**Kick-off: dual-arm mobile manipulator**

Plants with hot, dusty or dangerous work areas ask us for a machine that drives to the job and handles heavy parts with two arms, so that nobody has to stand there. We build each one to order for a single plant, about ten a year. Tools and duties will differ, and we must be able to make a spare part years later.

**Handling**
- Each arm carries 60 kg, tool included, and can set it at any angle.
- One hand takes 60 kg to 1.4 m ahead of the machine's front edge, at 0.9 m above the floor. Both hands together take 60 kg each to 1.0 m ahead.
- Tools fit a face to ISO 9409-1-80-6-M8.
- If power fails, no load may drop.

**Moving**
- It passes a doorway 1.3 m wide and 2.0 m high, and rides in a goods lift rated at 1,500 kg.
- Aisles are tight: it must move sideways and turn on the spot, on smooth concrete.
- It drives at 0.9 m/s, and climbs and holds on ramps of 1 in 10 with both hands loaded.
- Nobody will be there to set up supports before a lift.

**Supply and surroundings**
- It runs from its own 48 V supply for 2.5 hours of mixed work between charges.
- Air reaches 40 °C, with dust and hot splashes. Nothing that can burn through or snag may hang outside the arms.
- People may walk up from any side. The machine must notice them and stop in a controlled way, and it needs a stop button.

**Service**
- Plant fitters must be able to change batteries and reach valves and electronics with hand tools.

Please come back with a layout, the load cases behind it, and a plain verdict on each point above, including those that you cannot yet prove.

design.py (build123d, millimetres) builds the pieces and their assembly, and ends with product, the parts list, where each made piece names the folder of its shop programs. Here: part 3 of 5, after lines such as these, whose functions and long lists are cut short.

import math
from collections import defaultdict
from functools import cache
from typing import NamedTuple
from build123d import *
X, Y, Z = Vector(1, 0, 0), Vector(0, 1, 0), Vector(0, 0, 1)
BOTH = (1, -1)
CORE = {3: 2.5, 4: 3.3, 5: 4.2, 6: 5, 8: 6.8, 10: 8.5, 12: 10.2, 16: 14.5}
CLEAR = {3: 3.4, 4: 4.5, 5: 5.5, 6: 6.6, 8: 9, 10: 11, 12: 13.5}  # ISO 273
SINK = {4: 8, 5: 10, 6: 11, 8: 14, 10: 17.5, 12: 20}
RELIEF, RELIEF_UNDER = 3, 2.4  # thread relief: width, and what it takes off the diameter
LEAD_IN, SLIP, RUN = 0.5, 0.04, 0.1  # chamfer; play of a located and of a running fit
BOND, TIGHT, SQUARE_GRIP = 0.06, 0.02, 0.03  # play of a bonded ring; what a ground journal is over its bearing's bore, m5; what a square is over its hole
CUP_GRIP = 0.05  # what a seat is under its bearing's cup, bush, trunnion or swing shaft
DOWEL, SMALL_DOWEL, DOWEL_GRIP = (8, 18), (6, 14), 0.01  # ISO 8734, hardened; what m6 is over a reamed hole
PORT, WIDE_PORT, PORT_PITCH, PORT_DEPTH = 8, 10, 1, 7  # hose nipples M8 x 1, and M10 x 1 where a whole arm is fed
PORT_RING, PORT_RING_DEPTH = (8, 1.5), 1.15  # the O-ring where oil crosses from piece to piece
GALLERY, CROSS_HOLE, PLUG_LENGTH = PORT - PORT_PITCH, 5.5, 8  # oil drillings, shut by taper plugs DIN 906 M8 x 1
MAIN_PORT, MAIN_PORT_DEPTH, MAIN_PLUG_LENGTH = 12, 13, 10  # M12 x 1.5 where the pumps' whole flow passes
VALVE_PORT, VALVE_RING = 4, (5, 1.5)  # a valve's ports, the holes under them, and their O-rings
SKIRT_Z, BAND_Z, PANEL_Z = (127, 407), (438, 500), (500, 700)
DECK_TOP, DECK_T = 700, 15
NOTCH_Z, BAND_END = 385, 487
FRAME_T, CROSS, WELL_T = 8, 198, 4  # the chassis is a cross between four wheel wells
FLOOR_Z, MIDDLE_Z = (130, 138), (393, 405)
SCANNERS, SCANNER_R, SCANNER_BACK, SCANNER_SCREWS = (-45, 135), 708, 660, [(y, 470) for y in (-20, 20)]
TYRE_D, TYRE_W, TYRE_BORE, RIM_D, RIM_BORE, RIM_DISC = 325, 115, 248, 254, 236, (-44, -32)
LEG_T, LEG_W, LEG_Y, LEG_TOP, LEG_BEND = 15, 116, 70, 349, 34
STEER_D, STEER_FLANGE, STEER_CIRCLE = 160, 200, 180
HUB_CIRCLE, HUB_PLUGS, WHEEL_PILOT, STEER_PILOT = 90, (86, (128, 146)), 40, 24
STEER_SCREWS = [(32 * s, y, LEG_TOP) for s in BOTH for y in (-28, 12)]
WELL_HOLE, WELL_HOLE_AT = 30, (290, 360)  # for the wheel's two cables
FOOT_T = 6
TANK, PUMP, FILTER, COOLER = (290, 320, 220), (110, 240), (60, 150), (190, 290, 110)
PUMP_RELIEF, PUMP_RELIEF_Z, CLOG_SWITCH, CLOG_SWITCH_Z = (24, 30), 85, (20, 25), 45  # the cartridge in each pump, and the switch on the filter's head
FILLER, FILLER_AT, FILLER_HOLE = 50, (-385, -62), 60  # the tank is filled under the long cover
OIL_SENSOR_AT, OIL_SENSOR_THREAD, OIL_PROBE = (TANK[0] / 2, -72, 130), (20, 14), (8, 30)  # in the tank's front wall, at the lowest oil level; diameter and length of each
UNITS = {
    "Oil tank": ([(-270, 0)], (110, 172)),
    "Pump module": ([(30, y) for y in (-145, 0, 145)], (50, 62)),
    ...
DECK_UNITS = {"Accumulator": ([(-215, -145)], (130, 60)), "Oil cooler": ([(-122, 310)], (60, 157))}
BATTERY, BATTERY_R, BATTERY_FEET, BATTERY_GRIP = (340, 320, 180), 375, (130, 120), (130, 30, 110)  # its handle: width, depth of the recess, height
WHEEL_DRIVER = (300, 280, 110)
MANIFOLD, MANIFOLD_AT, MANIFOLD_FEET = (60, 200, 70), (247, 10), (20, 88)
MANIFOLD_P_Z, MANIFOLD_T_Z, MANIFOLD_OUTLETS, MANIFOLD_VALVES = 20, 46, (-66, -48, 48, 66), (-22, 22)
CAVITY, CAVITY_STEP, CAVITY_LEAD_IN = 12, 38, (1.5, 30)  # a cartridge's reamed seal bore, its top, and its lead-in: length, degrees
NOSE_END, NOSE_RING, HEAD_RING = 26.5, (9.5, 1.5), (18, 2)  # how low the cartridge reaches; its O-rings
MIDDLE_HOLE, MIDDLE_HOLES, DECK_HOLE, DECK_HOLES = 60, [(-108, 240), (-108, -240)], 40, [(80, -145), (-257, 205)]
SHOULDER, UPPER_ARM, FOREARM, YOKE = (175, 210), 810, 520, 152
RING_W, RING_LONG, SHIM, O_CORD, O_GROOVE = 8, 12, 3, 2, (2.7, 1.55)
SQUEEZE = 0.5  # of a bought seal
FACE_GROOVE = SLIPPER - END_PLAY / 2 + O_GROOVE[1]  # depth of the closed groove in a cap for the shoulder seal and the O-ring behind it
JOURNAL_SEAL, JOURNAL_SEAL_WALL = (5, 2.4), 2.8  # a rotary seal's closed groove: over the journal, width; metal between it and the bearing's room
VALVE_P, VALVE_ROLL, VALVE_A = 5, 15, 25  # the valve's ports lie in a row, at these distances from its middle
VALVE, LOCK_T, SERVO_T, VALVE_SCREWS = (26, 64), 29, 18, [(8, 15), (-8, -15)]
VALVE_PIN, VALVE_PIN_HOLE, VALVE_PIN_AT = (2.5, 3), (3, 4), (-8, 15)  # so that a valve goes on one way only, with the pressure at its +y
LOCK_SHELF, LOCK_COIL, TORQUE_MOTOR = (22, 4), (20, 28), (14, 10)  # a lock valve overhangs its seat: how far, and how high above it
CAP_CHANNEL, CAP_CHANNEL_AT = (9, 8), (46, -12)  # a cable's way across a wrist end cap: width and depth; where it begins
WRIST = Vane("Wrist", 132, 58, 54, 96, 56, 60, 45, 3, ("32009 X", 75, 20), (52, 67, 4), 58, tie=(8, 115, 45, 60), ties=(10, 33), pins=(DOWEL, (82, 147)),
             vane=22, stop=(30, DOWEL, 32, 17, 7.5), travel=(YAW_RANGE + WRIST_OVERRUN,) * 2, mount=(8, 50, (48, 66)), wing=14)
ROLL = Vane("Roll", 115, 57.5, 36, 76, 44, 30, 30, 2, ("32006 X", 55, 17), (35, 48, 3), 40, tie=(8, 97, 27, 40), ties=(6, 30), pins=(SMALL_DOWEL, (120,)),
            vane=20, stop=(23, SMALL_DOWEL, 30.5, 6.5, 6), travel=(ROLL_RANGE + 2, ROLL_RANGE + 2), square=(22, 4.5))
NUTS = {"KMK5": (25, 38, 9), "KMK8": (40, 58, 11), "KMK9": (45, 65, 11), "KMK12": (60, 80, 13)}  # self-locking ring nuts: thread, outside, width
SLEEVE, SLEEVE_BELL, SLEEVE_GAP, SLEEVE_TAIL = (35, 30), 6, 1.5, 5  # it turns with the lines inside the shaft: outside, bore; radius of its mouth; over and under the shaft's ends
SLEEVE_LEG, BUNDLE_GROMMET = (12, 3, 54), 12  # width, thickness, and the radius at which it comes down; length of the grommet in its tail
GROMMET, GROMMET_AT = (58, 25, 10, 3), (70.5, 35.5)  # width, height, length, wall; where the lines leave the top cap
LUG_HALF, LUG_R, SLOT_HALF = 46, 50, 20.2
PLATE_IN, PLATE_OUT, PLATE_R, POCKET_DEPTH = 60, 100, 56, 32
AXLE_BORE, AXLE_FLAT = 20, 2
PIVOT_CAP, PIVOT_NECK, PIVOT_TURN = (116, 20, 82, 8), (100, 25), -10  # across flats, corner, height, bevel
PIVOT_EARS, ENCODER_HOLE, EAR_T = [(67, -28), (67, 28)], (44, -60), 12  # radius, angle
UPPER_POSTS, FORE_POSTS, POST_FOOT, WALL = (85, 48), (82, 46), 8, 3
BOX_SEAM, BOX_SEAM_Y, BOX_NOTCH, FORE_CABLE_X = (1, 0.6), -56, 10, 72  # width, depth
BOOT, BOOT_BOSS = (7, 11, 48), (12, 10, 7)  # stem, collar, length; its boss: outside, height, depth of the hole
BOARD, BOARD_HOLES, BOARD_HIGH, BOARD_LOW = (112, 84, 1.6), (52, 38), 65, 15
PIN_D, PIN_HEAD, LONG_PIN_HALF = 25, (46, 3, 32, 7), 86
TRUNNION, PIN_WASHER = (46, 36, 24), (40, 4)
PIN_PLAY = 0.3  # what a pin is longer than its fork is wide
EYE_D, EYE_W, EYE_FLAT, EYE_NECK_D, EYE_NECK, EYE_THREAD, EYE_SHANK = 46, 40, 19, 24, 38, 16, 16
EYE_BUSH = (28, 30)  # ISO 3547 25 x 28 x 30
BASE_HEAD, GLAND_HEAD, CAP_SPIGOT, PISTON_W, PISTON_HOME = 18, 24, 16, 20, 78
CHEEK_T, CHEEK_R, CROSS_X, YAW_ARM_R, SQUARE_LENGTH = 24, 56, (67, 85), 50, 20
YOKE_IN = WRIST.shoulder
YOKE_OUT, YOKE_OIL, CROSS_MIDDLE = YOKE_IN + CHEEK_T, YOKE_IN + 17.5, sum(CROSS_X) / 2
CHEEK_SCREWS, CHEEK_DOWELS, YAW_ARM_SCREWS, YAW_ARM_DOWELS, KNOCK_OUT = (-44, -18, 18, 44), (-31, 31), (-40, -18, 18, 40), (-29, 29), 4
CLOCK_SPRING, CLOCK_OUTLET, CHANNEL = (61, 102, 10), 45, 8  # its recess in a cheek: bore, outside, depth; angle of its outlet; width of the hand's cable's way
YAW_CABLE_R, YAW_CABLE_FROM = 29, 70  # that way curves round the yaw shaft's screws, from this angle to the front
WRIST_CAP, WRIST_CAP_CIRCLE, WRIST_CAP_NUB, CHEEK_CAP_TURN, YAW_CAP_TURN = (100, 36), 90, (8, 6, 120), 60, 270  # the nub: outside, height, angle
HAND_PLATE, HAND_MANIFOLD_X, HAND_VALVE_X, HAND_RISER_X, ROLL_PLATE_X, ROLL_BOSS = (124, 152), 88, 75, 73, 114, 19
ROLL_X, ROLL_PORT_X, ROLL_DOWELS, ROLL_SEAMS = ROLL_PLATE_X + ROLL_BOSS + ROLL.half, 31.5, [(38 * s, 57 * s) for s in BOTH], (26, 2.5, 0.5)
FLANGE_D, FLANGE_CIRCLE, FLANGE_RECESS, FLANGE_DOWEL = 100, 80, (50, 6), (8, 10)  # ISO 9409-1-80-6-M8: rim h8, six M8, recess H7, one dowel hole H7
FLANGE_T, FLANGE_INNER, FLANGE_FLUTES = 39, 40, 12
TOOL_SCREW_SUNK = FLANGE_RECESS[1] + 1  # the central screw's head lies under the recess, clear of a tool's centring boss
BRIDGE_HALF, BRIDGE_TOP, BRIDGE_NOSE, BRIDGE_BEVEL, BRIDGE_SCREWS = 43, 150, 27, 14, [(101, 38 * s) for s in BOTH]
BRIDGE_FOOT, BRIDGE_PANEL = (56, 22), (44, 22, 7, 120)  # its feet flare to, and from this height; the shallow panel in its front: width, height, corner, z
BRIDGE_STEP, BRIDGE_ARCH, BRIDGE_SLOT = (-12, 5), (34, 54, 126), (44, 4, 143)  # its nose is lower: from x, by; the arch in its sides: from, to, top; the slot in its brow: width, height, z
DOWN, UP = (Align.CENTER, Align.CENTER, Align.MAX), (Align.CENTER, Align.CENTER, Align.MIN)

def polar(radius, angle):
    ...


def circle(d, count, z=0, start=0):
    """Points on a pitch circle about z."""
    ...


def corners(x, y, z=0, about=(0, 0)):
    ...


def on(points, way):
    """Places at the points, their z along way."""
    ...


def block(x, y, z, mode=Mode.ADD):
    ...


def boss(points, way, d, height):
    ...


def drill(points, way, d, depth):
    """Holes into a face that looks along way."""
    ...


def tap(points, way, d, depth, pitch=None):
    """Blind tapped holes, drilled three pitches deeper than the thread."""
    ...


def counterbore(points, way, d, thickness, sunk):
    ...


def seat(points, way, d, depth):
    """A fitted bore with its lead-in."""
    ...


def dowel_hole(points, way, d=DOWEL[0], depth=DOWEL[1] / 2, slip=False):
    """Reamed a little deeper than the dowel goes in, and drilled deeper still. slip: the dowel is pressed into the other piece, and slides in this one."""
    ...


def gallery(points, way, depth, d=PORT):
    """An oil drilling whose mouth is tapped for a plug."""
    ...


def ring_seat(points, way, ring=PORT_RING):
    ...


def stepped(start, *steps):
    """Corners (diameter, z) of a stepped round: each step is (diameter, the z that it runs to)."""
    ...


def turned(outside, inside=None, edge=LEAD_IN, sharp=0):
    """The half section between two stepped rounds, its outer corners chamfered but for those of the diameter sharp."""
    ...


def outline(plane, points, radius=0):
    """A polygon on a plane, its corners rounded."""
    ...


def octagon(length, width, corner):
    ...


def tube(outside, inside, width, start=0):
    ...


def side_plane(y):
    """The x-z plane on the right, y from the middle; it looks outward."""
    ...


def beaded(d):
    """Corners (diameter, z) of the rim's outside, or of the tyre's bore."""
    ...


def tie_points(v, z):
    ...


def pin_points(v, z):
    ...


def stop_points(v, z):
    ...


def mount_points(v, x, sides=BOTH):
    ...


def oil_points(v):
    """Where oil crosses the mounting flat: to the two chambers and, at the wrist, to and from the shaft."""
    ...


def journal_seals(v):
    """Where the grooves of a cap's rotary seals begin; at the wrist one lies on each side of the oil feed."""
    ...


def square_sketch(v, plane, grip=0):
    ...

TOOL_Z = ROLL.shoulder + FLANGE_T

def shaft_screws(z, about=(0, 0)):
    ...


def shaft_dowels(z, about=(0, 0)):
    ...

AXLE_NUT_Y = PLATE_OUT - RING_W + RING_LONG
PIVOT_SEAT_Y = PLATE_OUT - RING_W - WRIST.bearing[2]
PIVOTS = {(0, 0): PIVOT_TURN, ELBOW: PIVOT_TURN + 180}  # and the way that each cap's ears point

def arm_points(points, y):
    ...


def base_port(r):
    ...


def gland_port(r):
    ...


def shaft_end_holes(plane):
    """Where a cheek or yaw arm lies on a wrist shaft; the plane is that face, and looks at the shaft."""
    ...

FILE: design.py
def make_cheek():
    bore, outside, depth = CLOCK_SPRING
    dowels = [(CROSS_MIDDLE, -YOKE_IN, z) for z in CHEEK_DOWELS]
    with BuildPart() as cheek:
        with BuildSketch(side_plane(YOKE_IN)):
            Circle(CHEEK_R)
            Rectangle(CROSS_X[1], 2 * CHEEK_R, align=(Align.MIN, Align.CENTER))
        extrude(amount=CHEEK_T)
        with BuildSketch(side_plane(YOKE_IN)):  # for the clock spring and its outlet
            Circle(outside / 2)
            with Locations(Rot(0, 0, -CLOCK_OUTLET)):
                Rectangle(2 * CHEEK_R, CHANNEL, align=(Align.MIN, Align.CENTER))
            Circle(bore / 2 - 1, mode=Mode.SUBTRACT)
        extrude(amount=depth, mode=Mode.SUBTRACT)
        shaft_end_holes(Plane((0, -YOKE_IN, 0), x_dir=X, z_dir=Y))
        counterbore([(CROSS_MIDDLE, -YOKE_OUT, z) for z in CHEEK_SCREWS], -Y, 8, CHEEK_T, 9)
        dowel_hole(dowels, Y, slip=True)
        drill(dowels, Y, KNOCK_OUT, CHEEK_T)
        tap(arm_points(circle(WRIST_CAP_CIRCLE, 3, start=CHEEK_CAP_TURN), -YOKE_OUT), -Y, 4, 9.5)
        gallery([(CROSS_X[1], -YOKE_OIL, 0)], X, CROSS_X[1] + 1)
        drill([(CROSS_MIDDLE - 1, -YOKE_IN, 0)], Y, CROSS_HOLE, YOKE_OIL - YOKE_IN)
    return cheek.part


CROSS_PORTS = [port_at for s in BOTH for port_at in (((CROSS_MIDDLE, YOKE_IN * s, 0), Y * s), ((CROSS_MIDDLE + 0.5, 0.75 * VALVE_P * s, CHEEK_R * s), Z * s))]
CROSS_DOWELS = [dowels for s in BOTH for dowels in (([(CROSS_MIDDLE, YOKE_IN * s, z) for z in CHEEK_DOWELS], Y * s), ([(CROSS_MIDDLE, y, CHEEK_R * s) for y in YAW_ARM_DOWELS], Z * s))]


def make_cross_block():
    with BuildPart() as part:
        block(CROSS_X, (-YOKE_IN, YOKE_IN), (-CHEEK_R, CHEEK_R))
        for s in BOTH:  # pressure from the left cheek to the upper arm, return from the lower arm to the right cheek
            tap([(CROSS_MIDDLE, YOKE_IN * s, z) for z in CHEEK_SCREWS], Y * s, 8, 17)
            tap([(CROSS_MIDDLE, y, CHEEK_R * s) for y in YAW_ARM_SCREWS], Z * s, 8, 16)
            drill([(CROSS_MIDDLE, YOKE_IN * s, 0)], Y * s, 7.5, YOKE_IN - VALVE_P)
            drill([(CROSS_MIDDLE, VALVE_P * s, CHEEK_R * s)], Z * s, CROSS_HOLE, CHEEK_R)
        for at, way in CROSS_PORTS:
            ring_seat([at], way)
        for points, way in CROSS_DOWELS:  # they carry the pitch and yaw torque
            dowel_hole(points, way)
    return part.part


def make_yaw_arm():
    with BuildPart() as arm:
        with BuildSketch(Plane.XY.offset(YOKE_IN)):
            with Locations((YOKE, 0)):
                Circle(YAW_ARM_R)
                Rectangle(YOKE - CROSS_X[0], 2 * YAW_ARM_R, align=(Align.MAX, Align.CENTER))
        extrude(amount=CHEEK_T)
        block(CROSS_X, (-YAW_ARM_R, YAW_ARM_R), (CHEEK_R, YOKE_IN))
        shaft_end_holes(Plane((YOKE, 0, YOKE_IN), x_dir=X, z_dir=-Z))
        counterbore([(CROSS_MIDDLE, y, YOKE_OUT) for y in YAW_ARM_SCREWS], Z, 8, YOKE_OUT - CHEEK_R, 9)
        dowel_hole([(CROSS_MIDDLE, y, CHEEK_R) for y in YAW_ARM_DOWELS], -Z, slip=True)
        tap([(YOKE + x, y, z) for x, y, z in circle(WRIST_CAP_CIRCLE, 3, YOKE_OUT, YAW_CAP_TURN)], Z, 4, 9.5)
        gallery([(CROSS_X[0], 0, YOKE_OIL)], -X, YOKE - CROSS_X[0] + 1)
        drill([(CROSS_MIDDLE + 1, VALVE_P / 2, CHEEK_R)], -Z, CROSS_HOLE, YOKE_OIL - CHEEK_R)
        with BuildSketch(Plane((YOKE, 0, YOKE_OUT))):  # the hand's cable is laid in from above, up to the front, where the bridge clears it at every yaw angle
            Circle(YAW_CABLE_R + CHANNEL / 2)
            Circle(YAW_CABLE_R - CHANNEL / 2, mode=Mode.SUBTRACT)
            Polygon((0, 0), (YAW_ARM_R, 0), polar(YAW_ARM_R, YAW_CABLE_FROM), align=None, mode=Mode.INTERSECT)
            with Locations((YAW_CABLE_R, 0)):
                Circle(CHANNEL / 2)
            with Locations(Pos(*polar(YAW_CABLE_R, YAW_CABLE_FROM)) * Rot(0, 0, YAW_CABLE_FROM + 90)):
                Rectangle(YOKE - CROSS_X[0], CHANNEL, align=(Align.MIN, Align.CENTER))
        extrude(amount=-CHANNEL, mode=Mode.SUBTRACT)
    return arm.part


def make_wrist_cap():
    (d, height), (nub_d, nub, nub_angle) = WRIST_CAP, WRIST_CAP_NUB
    with BuildPart() as cap:
        revolve(turned(stepped(0, (d, height)), edge=1), Axis.Z)
        boss([(*polar(d / 2 - 1, nub_angle), height / 2)], Vector(*polar(1, nub_angle)), nub_d, nub + 1)
        drill([(0, 0, 0)], -Z, WRIST_CAP_CIRCLE - 14, height - WALL)
        drill(circle(WRIST_CAP_CIRCLE, 3, height), Z, CLEAR[4], height)
        with BuildSketch(Plane.XY.offset(height)):
            with PolarLocations(WRIST_CAP_CIRCLE / 2 + 5, 3):
                SlotCenterToCenter(10, SINK[4])
        extrude(amount=-4, mode=Mode.SUBTRACT)
    return cap.part


HAND_VALVE = Plane((HAND_VALVE_X, 0, HAND_PLATE[1] / 2))
ROLL_PORTS = [(HAND_MANIFOLD_X, VALVE_ROLL * s, ROLL_PORT_X) for s in BOTH]
HAND_RISERS = [(HAND_RISER_X, y, -HAND_PLATE[1] / 2) for y in (-VALVE_P, -VALVE_A, VALVE_A)]  # the return and the yaw's two ports


def make_hand_manifold():
    width, height = HAND_PLATE
    top, back = height / 2, WRIST.flat
    with BuildPart() as plate:
        block((back, HAND_MANIFOLD_X), (-width / 2, width / 2), (-top, top))
        drill(mount_points(WRIST, HAND_MANIFOLD_X), X, CLEAR[8], HAND_MANIFOLD_X - back)
        tap([HAND_VALVE.from_local_coords(p) for p in VALVE_SCREWS], Z, 4, 11.5)
        drill([HAND_VALVE.from_local_coords(VALVE_PIN_AT)], Z, *VALVE_PIN_HOLE)
        for _, y, z in oil_points(WRIST) + ROLL_PORTS:  # the valve's seat has holes of the valve's own size; the deep ones are met from below
            drill([(HAND_VALVE_X, y, top)], Z, VALVE_PORT, top - max(z, ROLL_PORT_X) + 2)
        gallery(HAND_RISERS, -Z, top + ROLL_PORT_X + 1, WIDE_PORT)
        for points, way, d, ring in ((oil_points(WRIST), -X, CROSS_HOLE, PORT_RING), (ROLL_PORTS, X, VALVE_PORT, VALVE_RING)):
            drill(points, way, d, abs(points[0][0] - HAND_VALVE_X))
            ring_seat(points, way, ring)
        dowel_hole([(HAND_MANIFOLD_X, y, z) for y, z in ROLL_DOWELS], X)
        drill([(HAND_MANIFOLD_X, 0, 0)], X, NUTS["KMK5"][1] + 4, 7)
    return plate.part


def make_bridge():
    """A hood over the hand's valves that reaches back to the yaw axis, where their cable comes up."""
    foot, under, back = HAND_PLATE[1] / 2, YOKE_OUT + 1, WRIST.flat + 1
    with BuildPart() as bridge:
        for inset, mode in ((0, Mode.ADD), (WALL, Mode.SUBTRACT)):
            half, nose = BRIDGE_HALF - inset, BRIDGE_NOSE - inset
            top = [(-nose, 14 - half), (14 - nose, -half), (ROLL_PLATE_X - inset, -half), (ROLL_PLATE_X - inset, half), (14 - nose, half), (-nose, half - 14)]
            extrude(outline(Plane.XY.offset(under), top), BRIDGE_TOP - BRIDGE_STEP[1] - inset - under, mode=mode)
            block((BRIDGE_STEP[0] + inset, ROLL_PLATE_X - inset), (-half, half), (under, BRIDGE_TOP - inset), mode)
            block((back + inset, ROLL_PLATE_X - inset), (-half, half), (foot, under), mode)
        block((back, back + WALL), (-BRIDGE_HALF + WALL, BRIDGE_HALF - WALL), (foot, WRIST.end + 5), Mode.SUBTRACT)
        block((back, back + WALL), [s * (TORQUE_MOTOR[0] / 2 + 2) for s in BOTH], (foot, under), Mode.SUBTRACT)
        for (x, _), s in zip(BRIDGE_SCREWS, BOTH):
            block((x - 6, x + 6), ((VALVE[1] / 2 + 0.8) * s, BRIDGE_HALF * s), (foot, BRIDGE_TOP - 1))  # a post for its screw, beside the lock valve
            flare = [(BRIDGE_HALF, 0), (BRIDGE_FOOT[0], 0), (BRIDGE_FOOT[0], POST_FOOT), (BRIDGE_HALF, BRIDGE_FOOT[1])]
            extrude(outline(Plane.YZ.offset(HAND_MANIFOLD_X), [(y * s, foot + z) for y, z in flare[::s]]), ROLL_PLATE_X - HAND_MANIFOLD_X, dir=X)
        extrude(outline(Plane((ROLL_PLATE_X, 0, BRIDGE_PANEL[3]), x_dir=Y, z_dir=X), octagon(*BRIDGE_PANEL[:3])), -BOX_SEAM[1], mode=Mode.SUBTRACT)
        for size, mode in ((BRIDGE_BEVEL + 1.5 * WALL, Mode.ADD), (BRIDGE_BEVEL, Mode.SUBTRACT)):  # the front edge is bevelled
            corner = [(ROLL_PLATE_X - size, BRIDGE_TOP), (ROLL_PLATE_X, BRIDGE_TOP - size), (ROLL_PLATE_X, BRIDGE_TOP)]
            extrude(outline(Plane.XZ, corner), BRIDGE_HALF, both=True, mode=mode)
        block(BRIDGE_ARCH[:2], (-BRIDGE_HALF, BRIDGE_HALF), (under, BRIDGE_ARCH[2]), Mode.SUBTRACT)
        with BuildSketch(Plane.YZ.offset(ROLL_PLATE_X - BRIDGE_BEVEL / 2 - WALL)):
            with Locations((0, BRIDGE_SLOT[2])):
                SlotOverall(*BRIDGE_SLOT[:2])
        extrude(amount=BRIDGE_BEVEL, mode=Mode.SUBTRACT)
        counterbore([(x, y, BRIDGE_TOP) for x, y in BRIDGE_SCREWS], Z, 4, BRIDGE_TOP - foot, BRIDGE_TOP - foot - POST_FOOT)
    return bridge.part


def make_tool_flange():
    """A tool is centred by the recess and clocked by the dowel hole, which points along the hand's up."""
    under, (recess_d, recess) = ROLL.shoulder, FLANGE_RECESS
    dowel, *spare = circle(FLANGE_CIRCLE, 6, TOOL_Z)
    with BuildPart() as flange:
        revolve(turned(stepped(under, (FLANGE_D, TOOL_Z)), edge=1.5), Axis.Z)
        extrude(square_sketch(ROLL, Plane.XY.offset(under)), SQUARE_LENGTH + 1, mode=Mode.SUBTRACT)
        chamfer(flange.faces().sort_by(Axis.Z)[0].inner_wires()[0].edges(), LEAD_IN)
        drill([(0, 0, TOOL_Z)], Z, 27, TOOL_SCREW_SUNK)
        with Locations((0, 0, TOOL_Z - TOOL_SCREW_SUNK)):  # for the screw that draws the flange onto its shaft
            CounterSinkHole(CLEAR[12] / 2, 13.44, FLANGE_T, 90)  # ISO 10642 M12
        seat([(0, 0, TOOL_Z)], Z, recess_d, recess)
        tap(circle(FLANGE_CIRCLE, 6, TOOL_Z, 30), Z, 8, 14)
        dowel_hole([dowel], Z, *FLANGE_DOWEL)
        drill(spare, Z, CLEAR[6], 12)
        tap(circle(FLANGE_INNER, 12, TOOL_Z - recess, 15), Z, 4, 8)
        drill(circle(FLANGE_D + 4, FLANGE_FLUTES, TOOL_Z, 15), Z, 7, 24)
    return flange.part


def make_controller_board():
    with BuildPart() as board:
        Box(*BOARD, align=UP)
        drill(corners(*BOARD_HOLES, BOARD[2]), Z, 3.2, BOARD[2])
    return board.part


# ================================================================ bought parts
CAP_HEAD = {3: (5.5, 2.5), 4: (7, 3), 5: (8.5, 4), 6: (10, 5), 8: (13, 6), 10: (16, 8), 12: (18, 10)}  # ISO 4762: head, key
NIPPLE, WIDE_NIPPLE, MAIN_NIPPLE, BURST_VALVE = (10, 14), (12, 16), (14, 18), (11, 18)  # across flats, length
SENSOR, SENSORS_AT, INSERT, INSERT_PITCH = (12, 18), [(19.5, 16.5), (28.5, 25.5)], 9, 10.5  # on a lock valve: a pair of sensors for each joint; the plugs over its insert valves
GAUGE, RACE_TAPER, CAGE_ROOM = (22, 45), 8, 4
OIL_SENSOR_HEX = (27, 10)  # across flats, height
# Hoses: 6.3 bore to each arm and 4 on to its wrist; 3 to the swing valve and to the cylinders.
# Shoulder and elbow at full speed take 12 L/min, and lose 4 bar each way in the arm's hoses and 5 in their own, with oil of 28 mPa s.
MAIN, HOSE, WRIST_HOSE, BRANCH, BUS, HARNESS, LEAD = 12, 11, 8, 6, 6, 7, 3  # outside diameters
BUNDLE = {"hose": (-1.5, 8), "branch": (8.5, 3.5), "bus": (-10, 0)}  # where the lines lie in the hose sleeve; the first two are pairs
SWING_COIL, STEER_COIL = 70, 115  # radii of the coils that take up a joint's turn
SHOULDER_BOW, ELBOW_BOW = (540, 12, 182), (72, -12, 218)  # a cylinder's hoses bow out, to stay slack as it tilts: under the back web, and over the elbow's tube
GREY_CABLE, POWER_CABLE = "#444444 rubber", "#d9731a rubber"


def fastener(profile, key, top, depth):
    with BuildPart() as screw:
        revolve(turned(profile, edge=0), Axis.Z)
        with BuildSketch(Plane.XY.offset(top)):
            RegularPolygon(key / 2, 6, major_radius=False)
        extrude(amount=-depth, mode=Mode.SUBTRACT)
    return screw.part


def shank(d, length, top=0):
    return [(d - 1, -length), (d, 0.5 - length), (d, top)]


def make_screw(d, length):
    head, key = CAP_HEAD[d]
    return fastener(shank(d, length) + [(head, 0), (head, 0.9 * d), (0.9 * head, d)], key, d, 0.55 * d)


def make_button_screw(d, length):
    return fastener(shank(d, length) + [(1.9 * d, 0), (1.9 * d, 0.1 * d), (1.6 * d, 0.33 * d), (0.8 * d, 0.55 * d)], 0.6 * d, 0.55 * d, 0.35 * d)


def make_countersunk_screw(d, length):
    return fastener(shank(d, length, -0.62 * d) + [(2.24 * d, 0)], 0.6 * d, 0, 0.44 * d)


def make_set_screw(d, length):
    return fastener(shank(d, length), d / 2, 0, 0.4 * d)


def plain_pin(d, length):
    with BuildPart() as part:
        revolve(turned(stepped(0, (d, length)), edge=0.6), Axis.Z)
    return part.part


def dowel_pin(d, length):
    return plain_pin(d + DOWEL_GRIP, length)


def make_dowel():
    return dowel_pin(*DOWEL)


def make_small_dowel():
    return dowel_pin(*SMALL_DOWEL)


def make_stud():
    return plain_pin(EYE_THREAD, 2 * EYE_SHANK)


def make_plug():
    return make_set_screw(PORT, PLUG_LENGTH)


def make_wide_plug():
    return make_set_screw(WIDE_PORT, PLUG_LENGTH)


def make_main_plug():
    return make_set_screw(MAIN_PORT, MAIN_PLUG_LENGTH)


def make_bleed_screw():
    with BuildPart() as screw:
        revolve(turned(stepped(-PLUG_LENGTH, (WIDE_PORT, 0), (11, 2), (6, 8), (11, 15))), Axis.Z)
    return screw.part


def make_ring_nut(name):
    thread, outside, width = NUTS[name]
    with BuildPart() as nut:
        revolve(turned(stepped(0, (outside, width)), stepped(0, (thread, width))), Axis.Z)
        with PolarLocations(outside / 2, 4):
            Box(4, 5, width, align=UP, mode=Mode.SUBTRACT)
    return nut.part


def make_bearing_cone(v):
    """With its rollers and their cage, which stands out past the cup's back."""
    width, (neck, shoulder, room) = v.bearing[2], v.abutment
    race = shoulder - CAGE_ROOM
    with BuildPart() as cone:
        revolve(turned([(race, -room / 2), (race, 0), (race + RACE_TAPER, width - 1), (v.ring, width - 1), (v.ring, width)], stepped(-room / 2, (neck + CAGE_ROOM, 0), (v.journal, width))), Axis.Z)
    return cone.part


def make_bearing_cup(v):
    (_, outside, width), race = v.bearing, v.abutment[1] - CAGE_ROOM + RUN
    with BuildPart() as cup:
        revolve(turned(stepped(0, (outside, width)), [(race, 0), (race + RACE_TAPER, width - 1), (race + RACE_TAPER, width)]), Axis.Z)
    return cup.part


def make_encoder_rotor(v):
    return tube(v.ring, v.journal + BOND, RING_LONG - SHIM * (v is WRIST))


def make_encoder_stator(v):
    return tube(v.bearing[1] - CUP_GRIP - BOND, v.ring + 1, RING_W)


def make_clock_spring_case():
    """It lies on the pitch actuator's end cap, with its outlet in that cap's channel."""
    bore, outside, depth = CLOCK_SPRING
    with BuildPart() as case:
        revolve(turned(stepped(WRIST.end, (outside - 1, WRIST.end + 2), (bore + 5, YOKE_IN + depth - 0.5)), stepped(WRIST.end, (bore, YOKE_IN + depth - 0.5)), 0), Axis.Z)
        boss([(*CAP_CHANNEL_AT, WRIST.end)], -Z, CAP_CHANNEL[0] - 2 * RUN, CAP_CHANNEL[1] - 0.5)
    return case.part


def make_clock_spring_rotor():
    """The cheek's channel turns it by its outlet."""
    bore, outside, depth = CLOCK_SPRING
    with BuildPart() as rotor:
        add(tube(outside - 2 * RUN, bore + 5 + 2 * RUN, YOKE_IN + depth - WRIST.end - 2 - RUN, WRIST.end + 2 + RUN))
        boss([(*polar(outside / 2 - 1, 180 - CLOCK_OUTLET), YOKE_IN + depth / 2)], Vector(*polar(1, 180 - CLOCK_OUTLET)), CHANNEL - 2 * RUN, 7)
    return rotor.part


def make_dust_seal(v):
    with BuildPart() as seal:
        revolve(turned(stepped(0, (v.bearing[1] + 0.3, RING_W)), stepped(0, (v.ring + 5, RING_W - 2), (v.ring - SQUEEZE, RING_W)), 0), Axis.Z)
    return seal.part


def make_journal_seal(v):
    over, width = JOURNAL_SEAL
    return tube(v.journal + over, v.journal - SQUEEZE - RUN, 0.75 * width, width / 8)


def make_o_ring(bore, cord=O_CORD):
    with BuildPart() as ring:
        Torus((bore + cord) / 2, cord / 2)
    return ring.part


def make_piston_seal(r):
    return tube(r.bore + SQUEEZE, r.bore - 8 - SQUEEZE, 3.6, -1.8)


def make_rod_seal(r):
    return tube(r.rod + 6 + SQUEEZE, r.rod - SQUEEZE, 3.6, 0.2)


def make_wiper(r):
    return tube(r.rod + 6 + SQUEEZE, r.rod - SQUEEZE, 4)


def make_eye_bush():
    return tube(EYE_BUSH[0] + CUP_GRIP, PIN_D, EYE_BUSH[1], -EYE_BUSH[1] / 2)


def nipple(thread, length, flats, height):
    with BuildPart() as part:
        revolve(turned(stepped(-length, (thread, 0), (flats - 0.5, height)), edge=0.3), Axis.Z)
        with BuildSketch():
            RegularPolygon(flats / 2, 6, major_radius=False)
        extrude(amount=flats / 2)
        drill([(0, 0, height)], Z, thread - 4, length + height)
    return part.part


def make_nipple():
    return nipple(PORT, 6, *NIPPLE)


def make_wide_nipple():
    return nipple(WIDE_PORT, 6, *WIDE_NIPPLE)


def make_burst_valve():
    return nipple(PORT, 6, *BURST_VALVE)


def make_main_nipple():
    return nipple(MAIN_PORT, MAIN_PLUG_LENGTH, *MAIN_NIPPLE)


def make_pressure_sensor():
    with BuildPart() as sensor:
        revolve(turned(stepped(-MAIN_PLUG_LENGTH, (MAIN_PORT, 0), GAUGE)), Axis.Z)
    return sensor.part


def valve_body(height, through, below=(), above=()):
    """A plate of the valve stack, with the pairs of ports that go through it and that end in it. The pattern is the valve maker's own; each port has an O-ring's seat below."""
    pairs = lambda spots, z: [(0, y * s, z) for y in spots for s in BOTH]
    with BuildPart() as body:
        Box(*VALVE, height, align=UP)
        for spots, z, way, depth in ((through, 0, -Z, height), (below, 0, -Z, 4), (above, height, Z, 4)):
            if spots:
                drill(pairs(spots, z), way, VALVE_PORT, depth)
        ring_seat(pairs([*through, *below], 0), -Z, VALVE_RING)
        drill([(*p, 0) for p in VALVE_SCREWS], -Z, CLEAR[4], height)
        boss([(*VALVE_PIN_AT, 0)], -Z, *VALVE_PIN)
        if through:
            drill([(*VALVE_PIN_AT, height)], Z, *VALVE_PIN_HOLE)
    return body.part


def lock_valve(*work):
    """A block of miniature insert valves. Each working port has a shut-off, which the solenoid's pilot oil opens, and behind that a pressure sensor,
    a relief valve to the return, and a check valve that refills it."""
    (shelf, lift), edge = LOCK_SHELF, VALVE[0] / 2
    with BuildPart() as valve:
        add(valve_body(LOCK_T, (VALVE_P, *work)))
        block((edge, edge + shelf), (-VALVE[1] / 2, VALVE[1] / 2), (lift, LOCK_T))
        boss([(edge + shelf / 2, 0, LOCK_T)], Z, *LOCK_COIL)
        boss([(x, y * s, LOCK_T) for x, y in SENSORS_AT[:len(work)] for s in BOTH], Z, *SENSOR)
        with BuildSketch(Plane.YZ.offset(edge + shelf)):
            with Locations((0, (lift + LOCK_T) / 2)), GridLocations(INSERT_PITCH, INSERT_PITCH, 6, len(work)):
                Circle(INSERT / 2)
        extrude(amount=-1, mode=Mode.SUBTRACT)
    return valve.part


def make_lock_valve():
    return lock_valve(VALVE_A)


def make_double_lock_valve():
    return lock_valve(VALVE_A, VALVE_ROLL)


def servo_valve(*ports):
    with BuildPart() as valve:
        add(valve_body(SERVO_T, *ports))
        boss([(-VALVE[0] / 2, 0, SERVO_T / 2)], -X, *TORQUE_MOTOR)
    return valve.part


def make_servo_valve():
    return servo_valve((), (VALVE_P, VALVE_A))


def make_sandwich_valve():
    """It hands on pressure and return, and leads the second pair of working ports to the valves above it."""
    return servo_valve((VALVE_P,), (VALVE_ROLL, VALVE_A), (VALVE_A,))


def make_standoff(height):
    with BuildPart() as standoff:
        with BuildSketch():
            RegularPolygon(2.75, 6, major_radius=False)
        extrude(amount=height)
        boss([(0, 0, 0)], -Z, 3, 5)
        drill([(0, 0, height)], Z, 3, 8)
    return standoff.part


def make_tyre():
    with BuildPart() as tyre:
        with BuildSketch(Plane.XZ) as section:
            Polygon((TYRE_D / 2, -TYRE_W / 2), (TYRE_D / 2, TYRE_W / 2), *[(d / 2, z) for d, z in beaded(TYRE_BORE)[::-1]], align=None)
            fillet(section.vertices().group_by(Axis.X)[-1], 6)
        revolve(axis=Axis.Z)
    return tyre.part


def make_hub_drive_case():
    with BuildPart() as case:
        revolve(turned([(214, -20), (214, 14), (170, 26), (130, 26), (130, 44), (LEG_W, 44), (LEG_W, LEG_Y), (WHEEL_PILOT, LEG_Y), (WHEEL_PILOT, LEG_Y + LEG_T)], edge=1), Axis.Z)
        drill([(0, 0, -20)], -Z, 120, 30)
        boss([(*polar(84, 100), 14)], Z, 32, 36)  # brake release and plugs
        boss([(*polar(HUB_PLUGS[0], a), 14) for a in HUB_PLUGS[1]], Z, 18, 26)
        boss(circle(146, 12, 26, 15), Z, 9, 5)
        drill(circle(HUB_CIRCLE, 6, LEG_Y), Z, 8, 16)
    return case.part


def make_hub_drive_output():
    with BuildPart() as output:
        revolve(turned(stepped(RIM_DISC[0], (WHEEL_PILOT - SLIP, RIM_DISC[1]), (150, -20.5), (120 - RUN, 10 - RUN))), Axis.Z)
        drill(circle(HUB_CIRCLE, 6, RIM_DISC[1]), -Z, 8, 16)
    return output.part


def make_steering_case():
    under = MIDDLE_Z[0]
    with BuildPart() as case:
        revolve(turned(stepped(LEG_TOP + 12, (STEER_D, under - 12), (STEER_FLANGE, under), (STEER_D, MIDDLE_Z[1] - 1))), Axis.Z)
        drill([(0, 0, LEG_TOP + 12)], -Z, 120, 30)
        drill(circle(STEER_CIRCLE, 4, under, 45), Z, CLEAR[10], 12)
    return case.part


def make_steering_output():
    with BuildPart() as output:
        revolve(turned(stepped(LEG_TOP - 6, (STEER_PILOT, LEG_TOP), (150, LEG_TOP + 11.5), (120 - RUN, LEG_TOP + 42 - RUN))), Axis.Z)
        drill(STEER_SCREWS, -Z, 8, 16)
    return output.part


def foot(name):
    """The plate that a bought unit is screwed down by."""
    x, y = {**UNITS, **DECK_UNITS}[name][1]
    with BuildPart() as plate:
        Box(2 * x + 20, 2 * y + 20, FOOT_T, align=UP)
        drill(corners(x, y, FOOT_T), Z, CLEAR[6], FOOT_T)
    return plate.part


def make_oil_tank():
    with BuildPart() as tank:
        with BuildSketch():
            RectangleRounded(*TANK[:2], 15)
        extrude(amount=TANK[2])
        add(foot("Oil tank"))
        filler = Vector(FILLER_AT) - Vector(UNITS["Oil tank"][0][0])
        boss([filler + Z * TANK[2]], Z, FILLER, DECK_TOP + 25 - MIDDLE_Z[1] - TANK[2])  # with breather and dipstick
        drill([OIL_SENSOR_AT], X, OIL_SENSOR_THREAD[0], OIL_PROBE[1] + 5)
    return tank.part


def make_oil_sensor():
    (d, length), (probe_d, probe) = OIL_SENSOR_THREAD, OIL_PROBE
    with BuildPart() as sensor:
        revolve(turned(stepped(-probe, (probe_d, -length), (d, 0), GAUGE)), Axis.Z)
        with BuildSketch():
            RegularPolygon(OIL_SENSOR_HEX[0] / 2, 6, major_radius=False)
        extrude(amount=OIL_SENSOR_HEX[1])
    return sensor.part


def make_pump_module():
    d, length = PUMP
    with BuildPart() as pump:
        add(foot("Pump module"))
        block((-55, 55), (-35, 35), (0, 30))
        boss([(-60, 0, d / 2 + FOOT_T + 2)], X, d, length / 2 + 60)  # motor and inverter
        block((-length / 2, -60), (-35, 35), (25, 100))  # gear pump
        boss([(-90, 35, PUMP_RELIEF_Z)], Y, *PUMP_RELIEF)
    return pump.part


def make_pressure_filter():
    with BuildPart() as part:
        add(foot("Pressure filter"))
        block((-30, 30), (-30, 30), (0, 80))
        boss([(0, 0, 80)], Z, FILTER[0], FILTER[1] - 80)
        boss([(0, -30, CLOG_SWITCH_Z)], -Y, *CLOG_SWITCH)
    return part.part


def cabinet(name, height, fins=0):
    x, y = UNITS[name][1]
    with BuildPart() as part:
        add(foot(name))
        block((-x - 10, x + 10), (10 - y, y - 10), (0, height))
        if fins:
            with Locations((0, 0, height)), GridLocations(2 * x / fins, 0, fins, 1):
                Box(x / fins, 2 * y, 12, align=DOWN, mode=Mode.SUBTRACT)
    return part.part


def make_computer():
    return cabinet("Computer", 100, 10)


def make_safety_controller():
    return cabinet("Safety controller", 100)


def make_contactor_box():
    return cabinet("Contactor box", 150)


def make_converter():
    return cabinet("Converter", 100, 6)


def make_buffer_module():
    return cabinet("Buffer module", 120)


def make_tilt_sensor():
    return cabinet("Tilt sensor", 30)


def make_accumulator():
    with BuildPart() as part:
        with BuildSketch(Plane.XY.offset(58)):
            SlotOverall(400, 100)
            Rectangle(500, 100, align=(Align.CENTER, Align.MIN), mode=Mode.INTERSECT)
        revolve(axis=Axis((0, 0, 58), X))
        add(foot("Accumulator"))
        with Locations((-100, 0, 0), (100, 0, 0)):  # clamps
            Box(30, 108, 112, align=UP)
        boss([(190, 0, 58)], X, 30, 30)
    return part.part


def make_oil_cooler():
    with BuildPart() as cooler:
        add(foot("Oil cooler"))
        Box(*COOLER, align=UP)
        block((15 - COOLER[0] / 2, COOLER[0] / 2 - 15), (-COOLER[1], COOLER[1]), (FOOT_T, 55), Mode.SUBTRACT)  # air gets in under the core
        fans = [(0, COOLER[1] / 4 * s, COOLER[2]) for s in BOTH]
        boss(fans, Z, 140, 50)
        for d in (130, 100, 70):  # finger guards
            add([Pos(x, y, z + 45) * tube(d, d - 14, 5) for x, y, z in fans], mode=Mode.SUBTRACT)
    return cooler.part


def bay_unit(size):
    with BuildPart() as unit:
        with BuildSketch():
            RectangleRounded(*size[:2], 8)
        extrude(amount=size[2])
        drill(corners(*BATTERY_FEET), -Z, 8, 16)
    return unit.part


def make_battery():
    end, (width, recess, height) = BATTERY[0] / 2, BATTERY_GRIP
    with BuildPart() as battery:
        add(bay_unit(BATTERY))
        block((end - recess, end), (-width / 2, width / 2), (height - 40, height + 40), Mode.SUBTRACT)
        boss([(end, -width / 2 - 10, height)], Y, 16, width + 20)  # handle
    return battery.part


def make_wheel_driver():
    return bay_unit(WHEEL_DRIVER)

NOSE_RING_Z = CAVITY_STEP - 7 - MANIFOLD[2]


def make_cartridge(d, height):
    """The O-ring on its nose seals between the two galleries, the one under its head to the outside; the returning oil flows round its waist."""
    nose, waist, groove = CAVITY - RUN, MANIFOLD_T_Z - MANIFOLD[2], NOSE_RING[1] * O_GROOVE[0] / O_CORD / 2
    with BuildPart() as valve:
        revolve(turned(stepped(NOSE_END - MANIFOLD[2], (nose, NOSE_RING_Z - groove), (NOSE_RING[0], NOSE_RING_Z + groove), (nose, waist - 9), (8, waist + 9),
                               (CORE[16] - RUN, -12), (16, 0), (27, 12), (d, height)), edge=0.2), Axis.Z)
        add(tube(HEAD_RING[0] + 2 * O_GROOVE[0], HEAD_RING[0], O_GROOVE[1]), mode=Mode.SUBTRACT)
    return valve.part


def make_scanner():
    with BuildPart() as scanner:
        with BuildSketch(Plane.XY.offset(BAND_Z[0] + 2)) as body:
            with Locations((SCANNER_BACK, 0)):
                Rectangle(92, 96, align=(Align.MIN, Align.CENTER))
            fillet(body.vertices().group_by(Axis.X)[-1], 22)
        extrude(amount=BAND_Z[1] - BAND_Z[0] - 3)
        boss([(SCANNER_R, 0, BAND_Z[0] + 2)], -Z, 76, 32)  # window
        boss([(SCANNER_R, 0, SKIRT_Z[1] + 1)], -Z, 82, SKIRT_Z[1] - NOTCH_Z - 1)
        drill([(SCANNER_BACK, y, z) for y, z in SCANNER_SCREWS], -X, 5, 10)
    return scanner.part


def make_panel_unit(head, height):
    with BuildPart() as unit:
        revolve(turned(stepped(-45, (19, -16), (22, 0), (30, 6), (head, height))), Axis.Z)
    return unit.part


def make_grommet():
    width, height, length, wall = GROMMET
    with BuildPart() as grommet:
        with BuildSketch(Plane.YZ):
            RectangleRounded(width, height, 4.5)
            RectangleRounded(width - 2 * wall, height - 2 * wall, 1.5, mode=Mode.SUBTRACT)
        extrude(amount=length / 2, both=True)
    return grommet.part


def make_round_grommet(hole, plate):
    with BuildPart() as grommet:
        revolve(turned(stepped(-3, (hole + 4, 0), (hole + SQUEEZE, plate), (hole + 8, plate + 3)), stepped(-3, (hole - 7, plate + 3))), Axis.Z)
    return grommet.part


def make_well_grommet():
    return make_round_grommet(WELL_HOLE, WELL_T)


def make_middle_grommet():
    return make_round_grommet(MIDDLE_HOLE, MIDDLE_Z[1] - MIDDLE_Z[0])


def make_deck_grommet():
    return make_round_grommet(DECK_HOLE, DECK_T)


def make_bundle_grommet():
    """It holds the lines apart in the hose sleeve's tail, and turns them with it."""
    with BuildPart() as grommet:
        Cylinder((SLEEVE[1] + SQUEEZE) / 2, BUNDLE_GROMMET, align=UP)
        for (x, y), d in zip(BUNDLE.values(), (HOSE, BRANCH, BUS)):
            drill([(x, side, 0) for side in {y, -y}], -Z, d, BUNDLE_GROMMET)
    return grommet.part


def make_cable_boot():
    stem, collar, length = BOOT
    with BuildPart() as boot:
        revolve(turned(stepped(BOOT_BOSS[1] - BOOT_BOSS[2] + 1, (stem, 20), (collar, 34), (stem, length))), Axis.Z)
    return boot.part


def make_panel_nut():
    return tube(30, 22, 6)


# ================================================================ assembly
places, bodies, joins, joints, loops, drives, cables, tools, wheels = defaultdict(list), defaultdict(list), [], [], [], [], [], [], []
HERE = Location()


def point(frame, p):
    return [round(c, 4) for c in (frame * Pos(*p)).position]


def direction(frame, way):
    return [round(c, 6) for c in (frame * Pos(*way)).position - frame.position]


class Bench:
    """A sub-assembly: its pieces in the order in which they go together. Places and ways are in the frame set by on()."""

    def __init__(self, name, body, frame=HERE):
        self.name, self.steps = name, []
        self.on(body, frame)

    def on(self, body, frame):
        self.body, self.frame = body, frame

    def step(self, names, way, travel):
        self.steps.append({"put": names, **({"from": direction(self.frame, way), "travel": travel} if way else {})})

    def copy(self, piece, place, body=None):
        places[piece].append(self.frame * place)
        name = f"{piece}-{len(places[piece])}"
        bodies[body or self.body].append(name)
        return name

    def put(self, piece, place=HERE, way=None, travel=40, **fast):
        """One piece. fast: press=copy or weld=[copies], what it is joined to."""
        name = self.copy(piece, place)
        self.step([name], way, travel)
        for kind, others in fast.items():
            joins.extend([name, other, kind] for other in ([others] if isinstance(others, str) else others))
        return name

    def several(self, piece, points, way, travel):
        names = [self.copy(piece, place) for place in on(points, way)]
        self.step(names, way, travel)
        return names

    def screws(self, piece, points, way, sunk=0, clear=5):
        """Screws whose heads bear this far below the points."""
        return self.several(piece, [Vector(p) - way * sunk for p in points], way, float(piece.rpartition("x")[2]) + sunk + clear)

    def dowels(self, points, way, hosts, size=DOWEL, proud=DOWEL[1] / 2):
        """Each is pressed into its host."""
        names = self.several("Dowel" if size == DOWEL else "Small dowel", [Vector(p) - way * (size[1] - proud) for p in points], way, size[1])
        joins.extend([name, host, "press"] for name, host in zip(names, hosts))

    def plugs(self, points, way, piece="Plug"):
        self.several(piece, points, way, 15)

    def rings(self, points, way, sunk=True, piece="Port O-ring"):
        """Port O-rings, in seats of what is there or on a face that the next piece's seats cover."""
        self.several(piece, [Vector(p) + way * PORT_RING_DEPTH / (-2 if sunk else 2) for p in points], way, 10)

    def unit(self, parts, place, way, travel):
        """A bought unit of two parts, each (piece, body)."""
        names = [self.copy(piece, place, body) for piece, body in parts]
        self.step(names, way, travel)
        return names

    def fit(self, group, way=None, travel=100):
        self.steps.append({"group": group.name, "steps": group.steps})
        self.step(["@" + group.name], way, travel)


def hinge(name, parent, child, frame, axis, span=None):
    joints.append({"name": name, "type": "hinge", "on": parent, "moves": child, "at": point(frame, (0, 0, 0)), "axis": direction(frame, axis), **({"range": list(span)} if span else {})})
    return joints[-1]


def line(d, *runs, finish="black rubber"):
    """A hose or cable through corners, each run (body, frame, points); a corner is bent to 3.2 diameters, or to the radius that follows its x, y and z."""
    spots = [(body, Vector(point(frame, p[:3])), p[3] if len(p) > 3 else 3.2 * d) for body, frame, points in runs for p in points]
    ways = [(b[1] - a[1]).normalized() for a, b in zip(spots, spots[1:])]
    through = [(*spots[0][:2], ways[0])]
    for (body, corner, radius), before, after in zip(spots[1:], ways, ways[1:]):
        back = radius * math.tan(math.radians(before.get_angle(after)) / 2)
        bend = [(body, corner - before * back, before), (body, corner + after * back, after)] if back > 0.5 else [(body, corner, after)]
        through += bend[(bend[0][1] - through[-1][1]).length < 0.5:]
    through.append((*spots[-1][:2], ways[-1]))
    cables.append({"d": d, "finish": finish, "through": [[body, [round(c, 2) for c in p], [round(c, 4) for c in way]] for body, p, way in through]})


def coil(radius, start, quarters, z, rise, hand=1):
    """Corners for line() that make a coil about z, from the angle start; hand 1 is anticlockwise, and it rises so much a turn."""
    return [(*polar(radius * math.sqrt(2), start + hand * (45 + 90 * k)), z + rise * k / 4, radius) for k in range(quarters)]


def reverse(run):
    return *run[:2], run[2][::-1]


def bearing_end(bench, v, z, housing, shaft_copy, fixed, turning, encoder):
    """From the seat at z outward: tapered roller bearing, then an encoder or a spacer in its dust seal. Without shaft_copy, the cone slides on and is clamped."""
    cup, cone = bench.unit([(f"{v.name} bearing cup", fixed), (f"{v.name} bearing cone", turning)], Pos(0, 0, z), Z, 130)
    ring = Pos(0, 0, z + v.bearing[2])
    if encoder:
        outer, _ = bench.unit([(f"{v.name} encoder stator", fixed), (f"{v.name} encoder rotor", turning)], ring, Z, 60)
        if v is WRIST:  # no nut takes up this end at the wrist: the shim is faced, as the spacer is at the other end
            bench.step([bench.copy("Wrist shim", ring * Pos(0, 0, RING_LONG - SHIM), turning)], Z, 60)
    else:
        bench.body = turning
        bench.put(f"{v.name} spacer", ring, Z, 110)
        bench.body = fixed
        outer = bench.put(f"{v.name} dust seal", ring, Z, 110)
    joins.extend([[cup, housing, "press"], [outer, housing, "glue" if encoder else "press"]] + [[cone, shaft_copy, "press"]] * bool(shaft_copy))


FLIP = Rot(180, 0, 0)


def actuator(name, v, fixed, frame, turning, shaft_frame, caps, encoder_end, stop_piece=None):
    """A vane actuator; fixed carries the barrel and turning the shaft. Gives its bench, barrel and shaft."""
    bench = Bench(name, turning, shaft_frame)
    shaft_copy = bench.put(f"{v.name} shaft")
    bench.frame = shaft_frame * Rot(0, 0, 180)
    bench.put(f"{v.name} vane seal", HERE, X)
    bench.put(f"{v.name} vane slipper", HERE, X)
    dam = Bench(name + " stop", fixed, frame)
    stop_copy = dam.put(stop_piece or f"{v.name} stop")
    dam.put(f"{v.name} stop seal", HERE, Y, v.bore / 2)
    dam.put(f"{v.name} stop slipper", HERE, -X, 30)
    for s in BOTH:
        dam.dowels(stop_points(v, s * v.half), Z * s, [stop_copy] * 2, v.stop[1], v.stop[4])
    bench.on(fixed, frame)
    bench.fit(dam, X, 50)
    barrel_copy = bench.put(f"{v.name} barrel", HERE, Z, 2 * v.end + 20)
    for k, turn in enumerate((HERE, FLIP)):
        bench.on(fixed, frame * turn)
        pins = pin_points(v, v.half)
        bench.dowels(pins, Z, [barrel_copy] * len(pins), v.pins[0], v.pins[0][1] / 2)
        bench.put(f"{v.name} O-ring", Pos(0, 0, v.half - O_GROOVE[1] / 2), Z, 100)
        lid = Bench(f"{name} cap {k + 1}", fixed, bench.frame)
        cap = lid.put(caps[k])
        for z in journal_seals(v):
            lid.put("Feed seal" if v is WRIST else f"{v.name} journal seal", Pos(0, 0, z), -Z, 30)
        lid.put(f"{v.name} shoulder O-ring", Pos(0, 0, v.half + FACE_GROOVE - O_GROOVE[1] / 2), -Z, 15)
        lid.put(f"{v.name} shoulder seal", Pos(0, 0, v.inner_half), -Z, 15)
        bench.fit(lid, Z, 150)
        bench.screws(f"Screw M{v.tie[0]}x{v.tie[3]}", tie_points(v, v.half + v.tie[2] + 16), Z, 16)
        bearing_end(bench, v, v.seat, cap, shaft_copy, fixed, turning, k == encoder_end)
        if v is WRIST:
            bench.on(turning, shaft_frame * turn)
            bench.dowels(shaft_dowels(v.shoulder), Z, [shaft_copy] * 4)
    return bench, barrel_copy, shaft_copy


def yoke_side(bench, piece, place):
    """A cheek or yaw arm goes straight onto the end of its shaft, whose face lies at place."""
    at, way = place.position, Vector(direction(place, Z))
    bench.rings([at], way, sunk=False)
    bench.put(piece, HERE, way, 50)
    bench.screws("Screw M8x40", [(place * Pos(*p)).position for p in shaft_screws(CHEEK_T)], way)


def valve_stack(bench, plane, double=False, lock="Lock valve"):
    """The lock valve, and on it a servo valve for each joint that is fed here, under two screws."""
    frame, bench.frame = bench.frame, bench.frame * plane.location
    height = 0
    for piece in ("Double lock valve", "Sandwich valve", "Servo valve") if double else (lock, "Servo valve"):
        ports = (VALVE_P, VALVE_ROLL, VALVE_A) if double and piece != "Servo valve" else (VALVE_P, VALVE_A)
        bench.rings([(0, y * s, height) for y in ports for s in BOTH], Z, False, "Valve O-ring")
        bench.put(piece, Pos(0, 0, height), Z, 70)
        height += SERVO_T if height else LOCK_T
    bench.screws("Screw M4x75" if double else "Screw M4x55", [(*p, height) for p in VALVE_SCREWS], Z)
    bench.frame = frame


def board(bench, x, height, standoff):
    bench.several(standoff, corners(*BOARD_HOLES, 0, (x, 0)), Z, 15)
    bench.put("Controller board", Pos(x, 0, height), Z, 30)
    bench.screws("Screw M3x6", corners(*BOARD_HOLES, height + BOARD[2], (x, 0)), Z)


def hood(bench, piece, posts, height):
    """It goes on last, when the board under it is plugged in."""
    copy = bench.put(piece, HERE, Z, height)
    bench.screws("Screw M4x16", corners(*posts, height), Z, height - POST_FOOT)
    return copy


def cylinder(joint, r, arm, arm_frame, anchor, link, pin_at):
    """The cylinder that moves a joint, from its anchor in the upper arm to a pin of another link. Gives its bench, its frame and the parts that its drive names."""
    name, start, end = joint["name"], Vector(point(arm_frame, (anchor[0], 0, anchor[1]))), Vector(pin_at)
    way, length = (end - start).normalized(), (end - start).length
    frame = Plane(start, x_dir=way.cross(Y) * math.copysign(1, way.dot(Vector(direction(arm_frame, X)))), z_dir=way).location
    tube_body, rod_body, out = name + " tube", name + " rod", length - r.shut
    piston_z = PISTON_HOME + out
    bench = Bench(name + " cylinder", rod_body, frame)
    rod = bench.put(f"{r.name} rod", Pos(0, 0, piston_z))
    bench.put(f"{r.name} piston", Pos(0, 0, piston_z), -Z)
    bench.put(f"{r.name} piston seal", Pos(0, 0, piston_z + PISTON_W / 2), -Z, 20)
    bench.body = tube_body
    tube_copy = bench.put(f"{r.name} tube", HERE, -Z, r.front)
    head = Bench(name + " gland", tube_body, frame)
    gland = head.put(f"{r.name} gland")
    head.put(f"{r.name} rod seal", Pos(0, 0, r.front - 11), Z, 20)
    head.put(f"{r.name} wiper", Pos(0, 0, r.front - 4), Z, 20, press=gland)
    head.put(f"{r.name} cylinder O-ring", Pos(0, 0, r.tube[1] - RELIEF / 2), -Z, 25)
    bench.fit(head, Z, r.front)
    bench.put(f"{r.name} cylinder O-ring", Pos(0, 0, r.tube[0] + RELIEF / 2), -Z, 20)
    bench.put(f"{r.name} base", HERE, -Z)
    bench.several("Burst valve", [base_port(r), gland_port(r)], X, 15)
    for body, place in ((tube_body, HERE), (rod_body, Pos(0, 0, length) * FLIP)):
        bench.on(body, frame * place)
        if body == tube_body or not r.male_end:
            bench.put("Stud", Pos(0, 0, EYE_NECK - EYE_SHANK), -Z, 25)
        eye = bench.put("Rod eye", HERE, -Z, 25)
        bench.put("Eye bush", Rot(90, 0, 0), -Y, 45, press=eye)
    hinge(name + " anchor", arm, tube_body, frame, Y, (-r.tilt, r.tilt))
    joints.append({"name": name + " stroke", "type": "slide", "on": tube_body, "moves": rod_body, "at": point(frame, (0, 0, r.front)), "axis": direction(frame, Z), "range": [round(-out, 1), round(r.stroke - out, 1)]})
    loops.append({"between": [rod_body, link], "at": list(pin_at), "axis": [0, 1, 0]})
    return bench, frame, [tube_copy, rod]


def trunnions(bench, points, way, host):
    for place in on(points, way):
        bench.put("Trunnion", place, way, press=host)


def eye_pin(bench, piece, at, right, left):
    """A cylinder's pin, head on the right, with the washer and screw that hold it."""
    (x, z), end = at, left + PIN_PLAY
    bench.put(piece, on([(x, -right, z)], -Y)[0], -Y, 200)
    bench.put("Pin washer", on([(x, end, z)], Y)[0], Y, 30)
    bench.screws("Screw M8x20", [(x, end + PIN_WASHER[1], z)], Y)


def pivot(bench, link, link_frame, arm, arm_frame, at, plates):
    """The axle is fast in the link's lug and runs in the upper arm's plates."""
    axle_frame = link_frame * Plane.XZ.rotated((0, -90, 0)).location
    bench.on(link, axle_frame)
    bench.put("Axle", HERE, Z, 240)
    bench.screws("Set screw M8x25", [(WRIST.journal / 2 - AXLE_FLAT + 25, 0, 0)], X)
    for s, plate in zip((-1, 1), plates):
        bench.on(link, arm_frame * Plane((at[0], 0, at[1]), x_dir=Vector(*polar(1, PIVOTS[at])).rotate(Axis.X, 90), z_dir=Y * s).location)
        bench.put("Axle spacer", Pos(0, 0, LUG_HALF), Z, 80)
        bearing_end(bench, WRIST, PIVOT_SEAT_Y, plate, None, arm, link, s < 0)
        bench.body = link
        bench.put("Ring nut KMK8", Pos(0, 0, AXLE_NUT_Y), Z, 25)
        bench.body = arm
        bench.put("Pivot cap", Pos(0, 0, PLATE_OUT), Z, 30)
        bench.screws("Screw M4x20", [(*polar(*ear), PLATE_OUT + EAR_T) for ear in PIVOT_EARS], Z, clear=PIVOT_CAP[2])


def wrist_cap(bench, place):
    frame, bench.frame = bench.frame, bench.frame * place
    bench.put("Wrist cap", HERE, Z, 25)
    bench.screws("Screw M4x40", circle(WRIST_CAP_CIRCLE, 3, WRIST_CAP[1]), Z, 4)
    bench.frame = frame
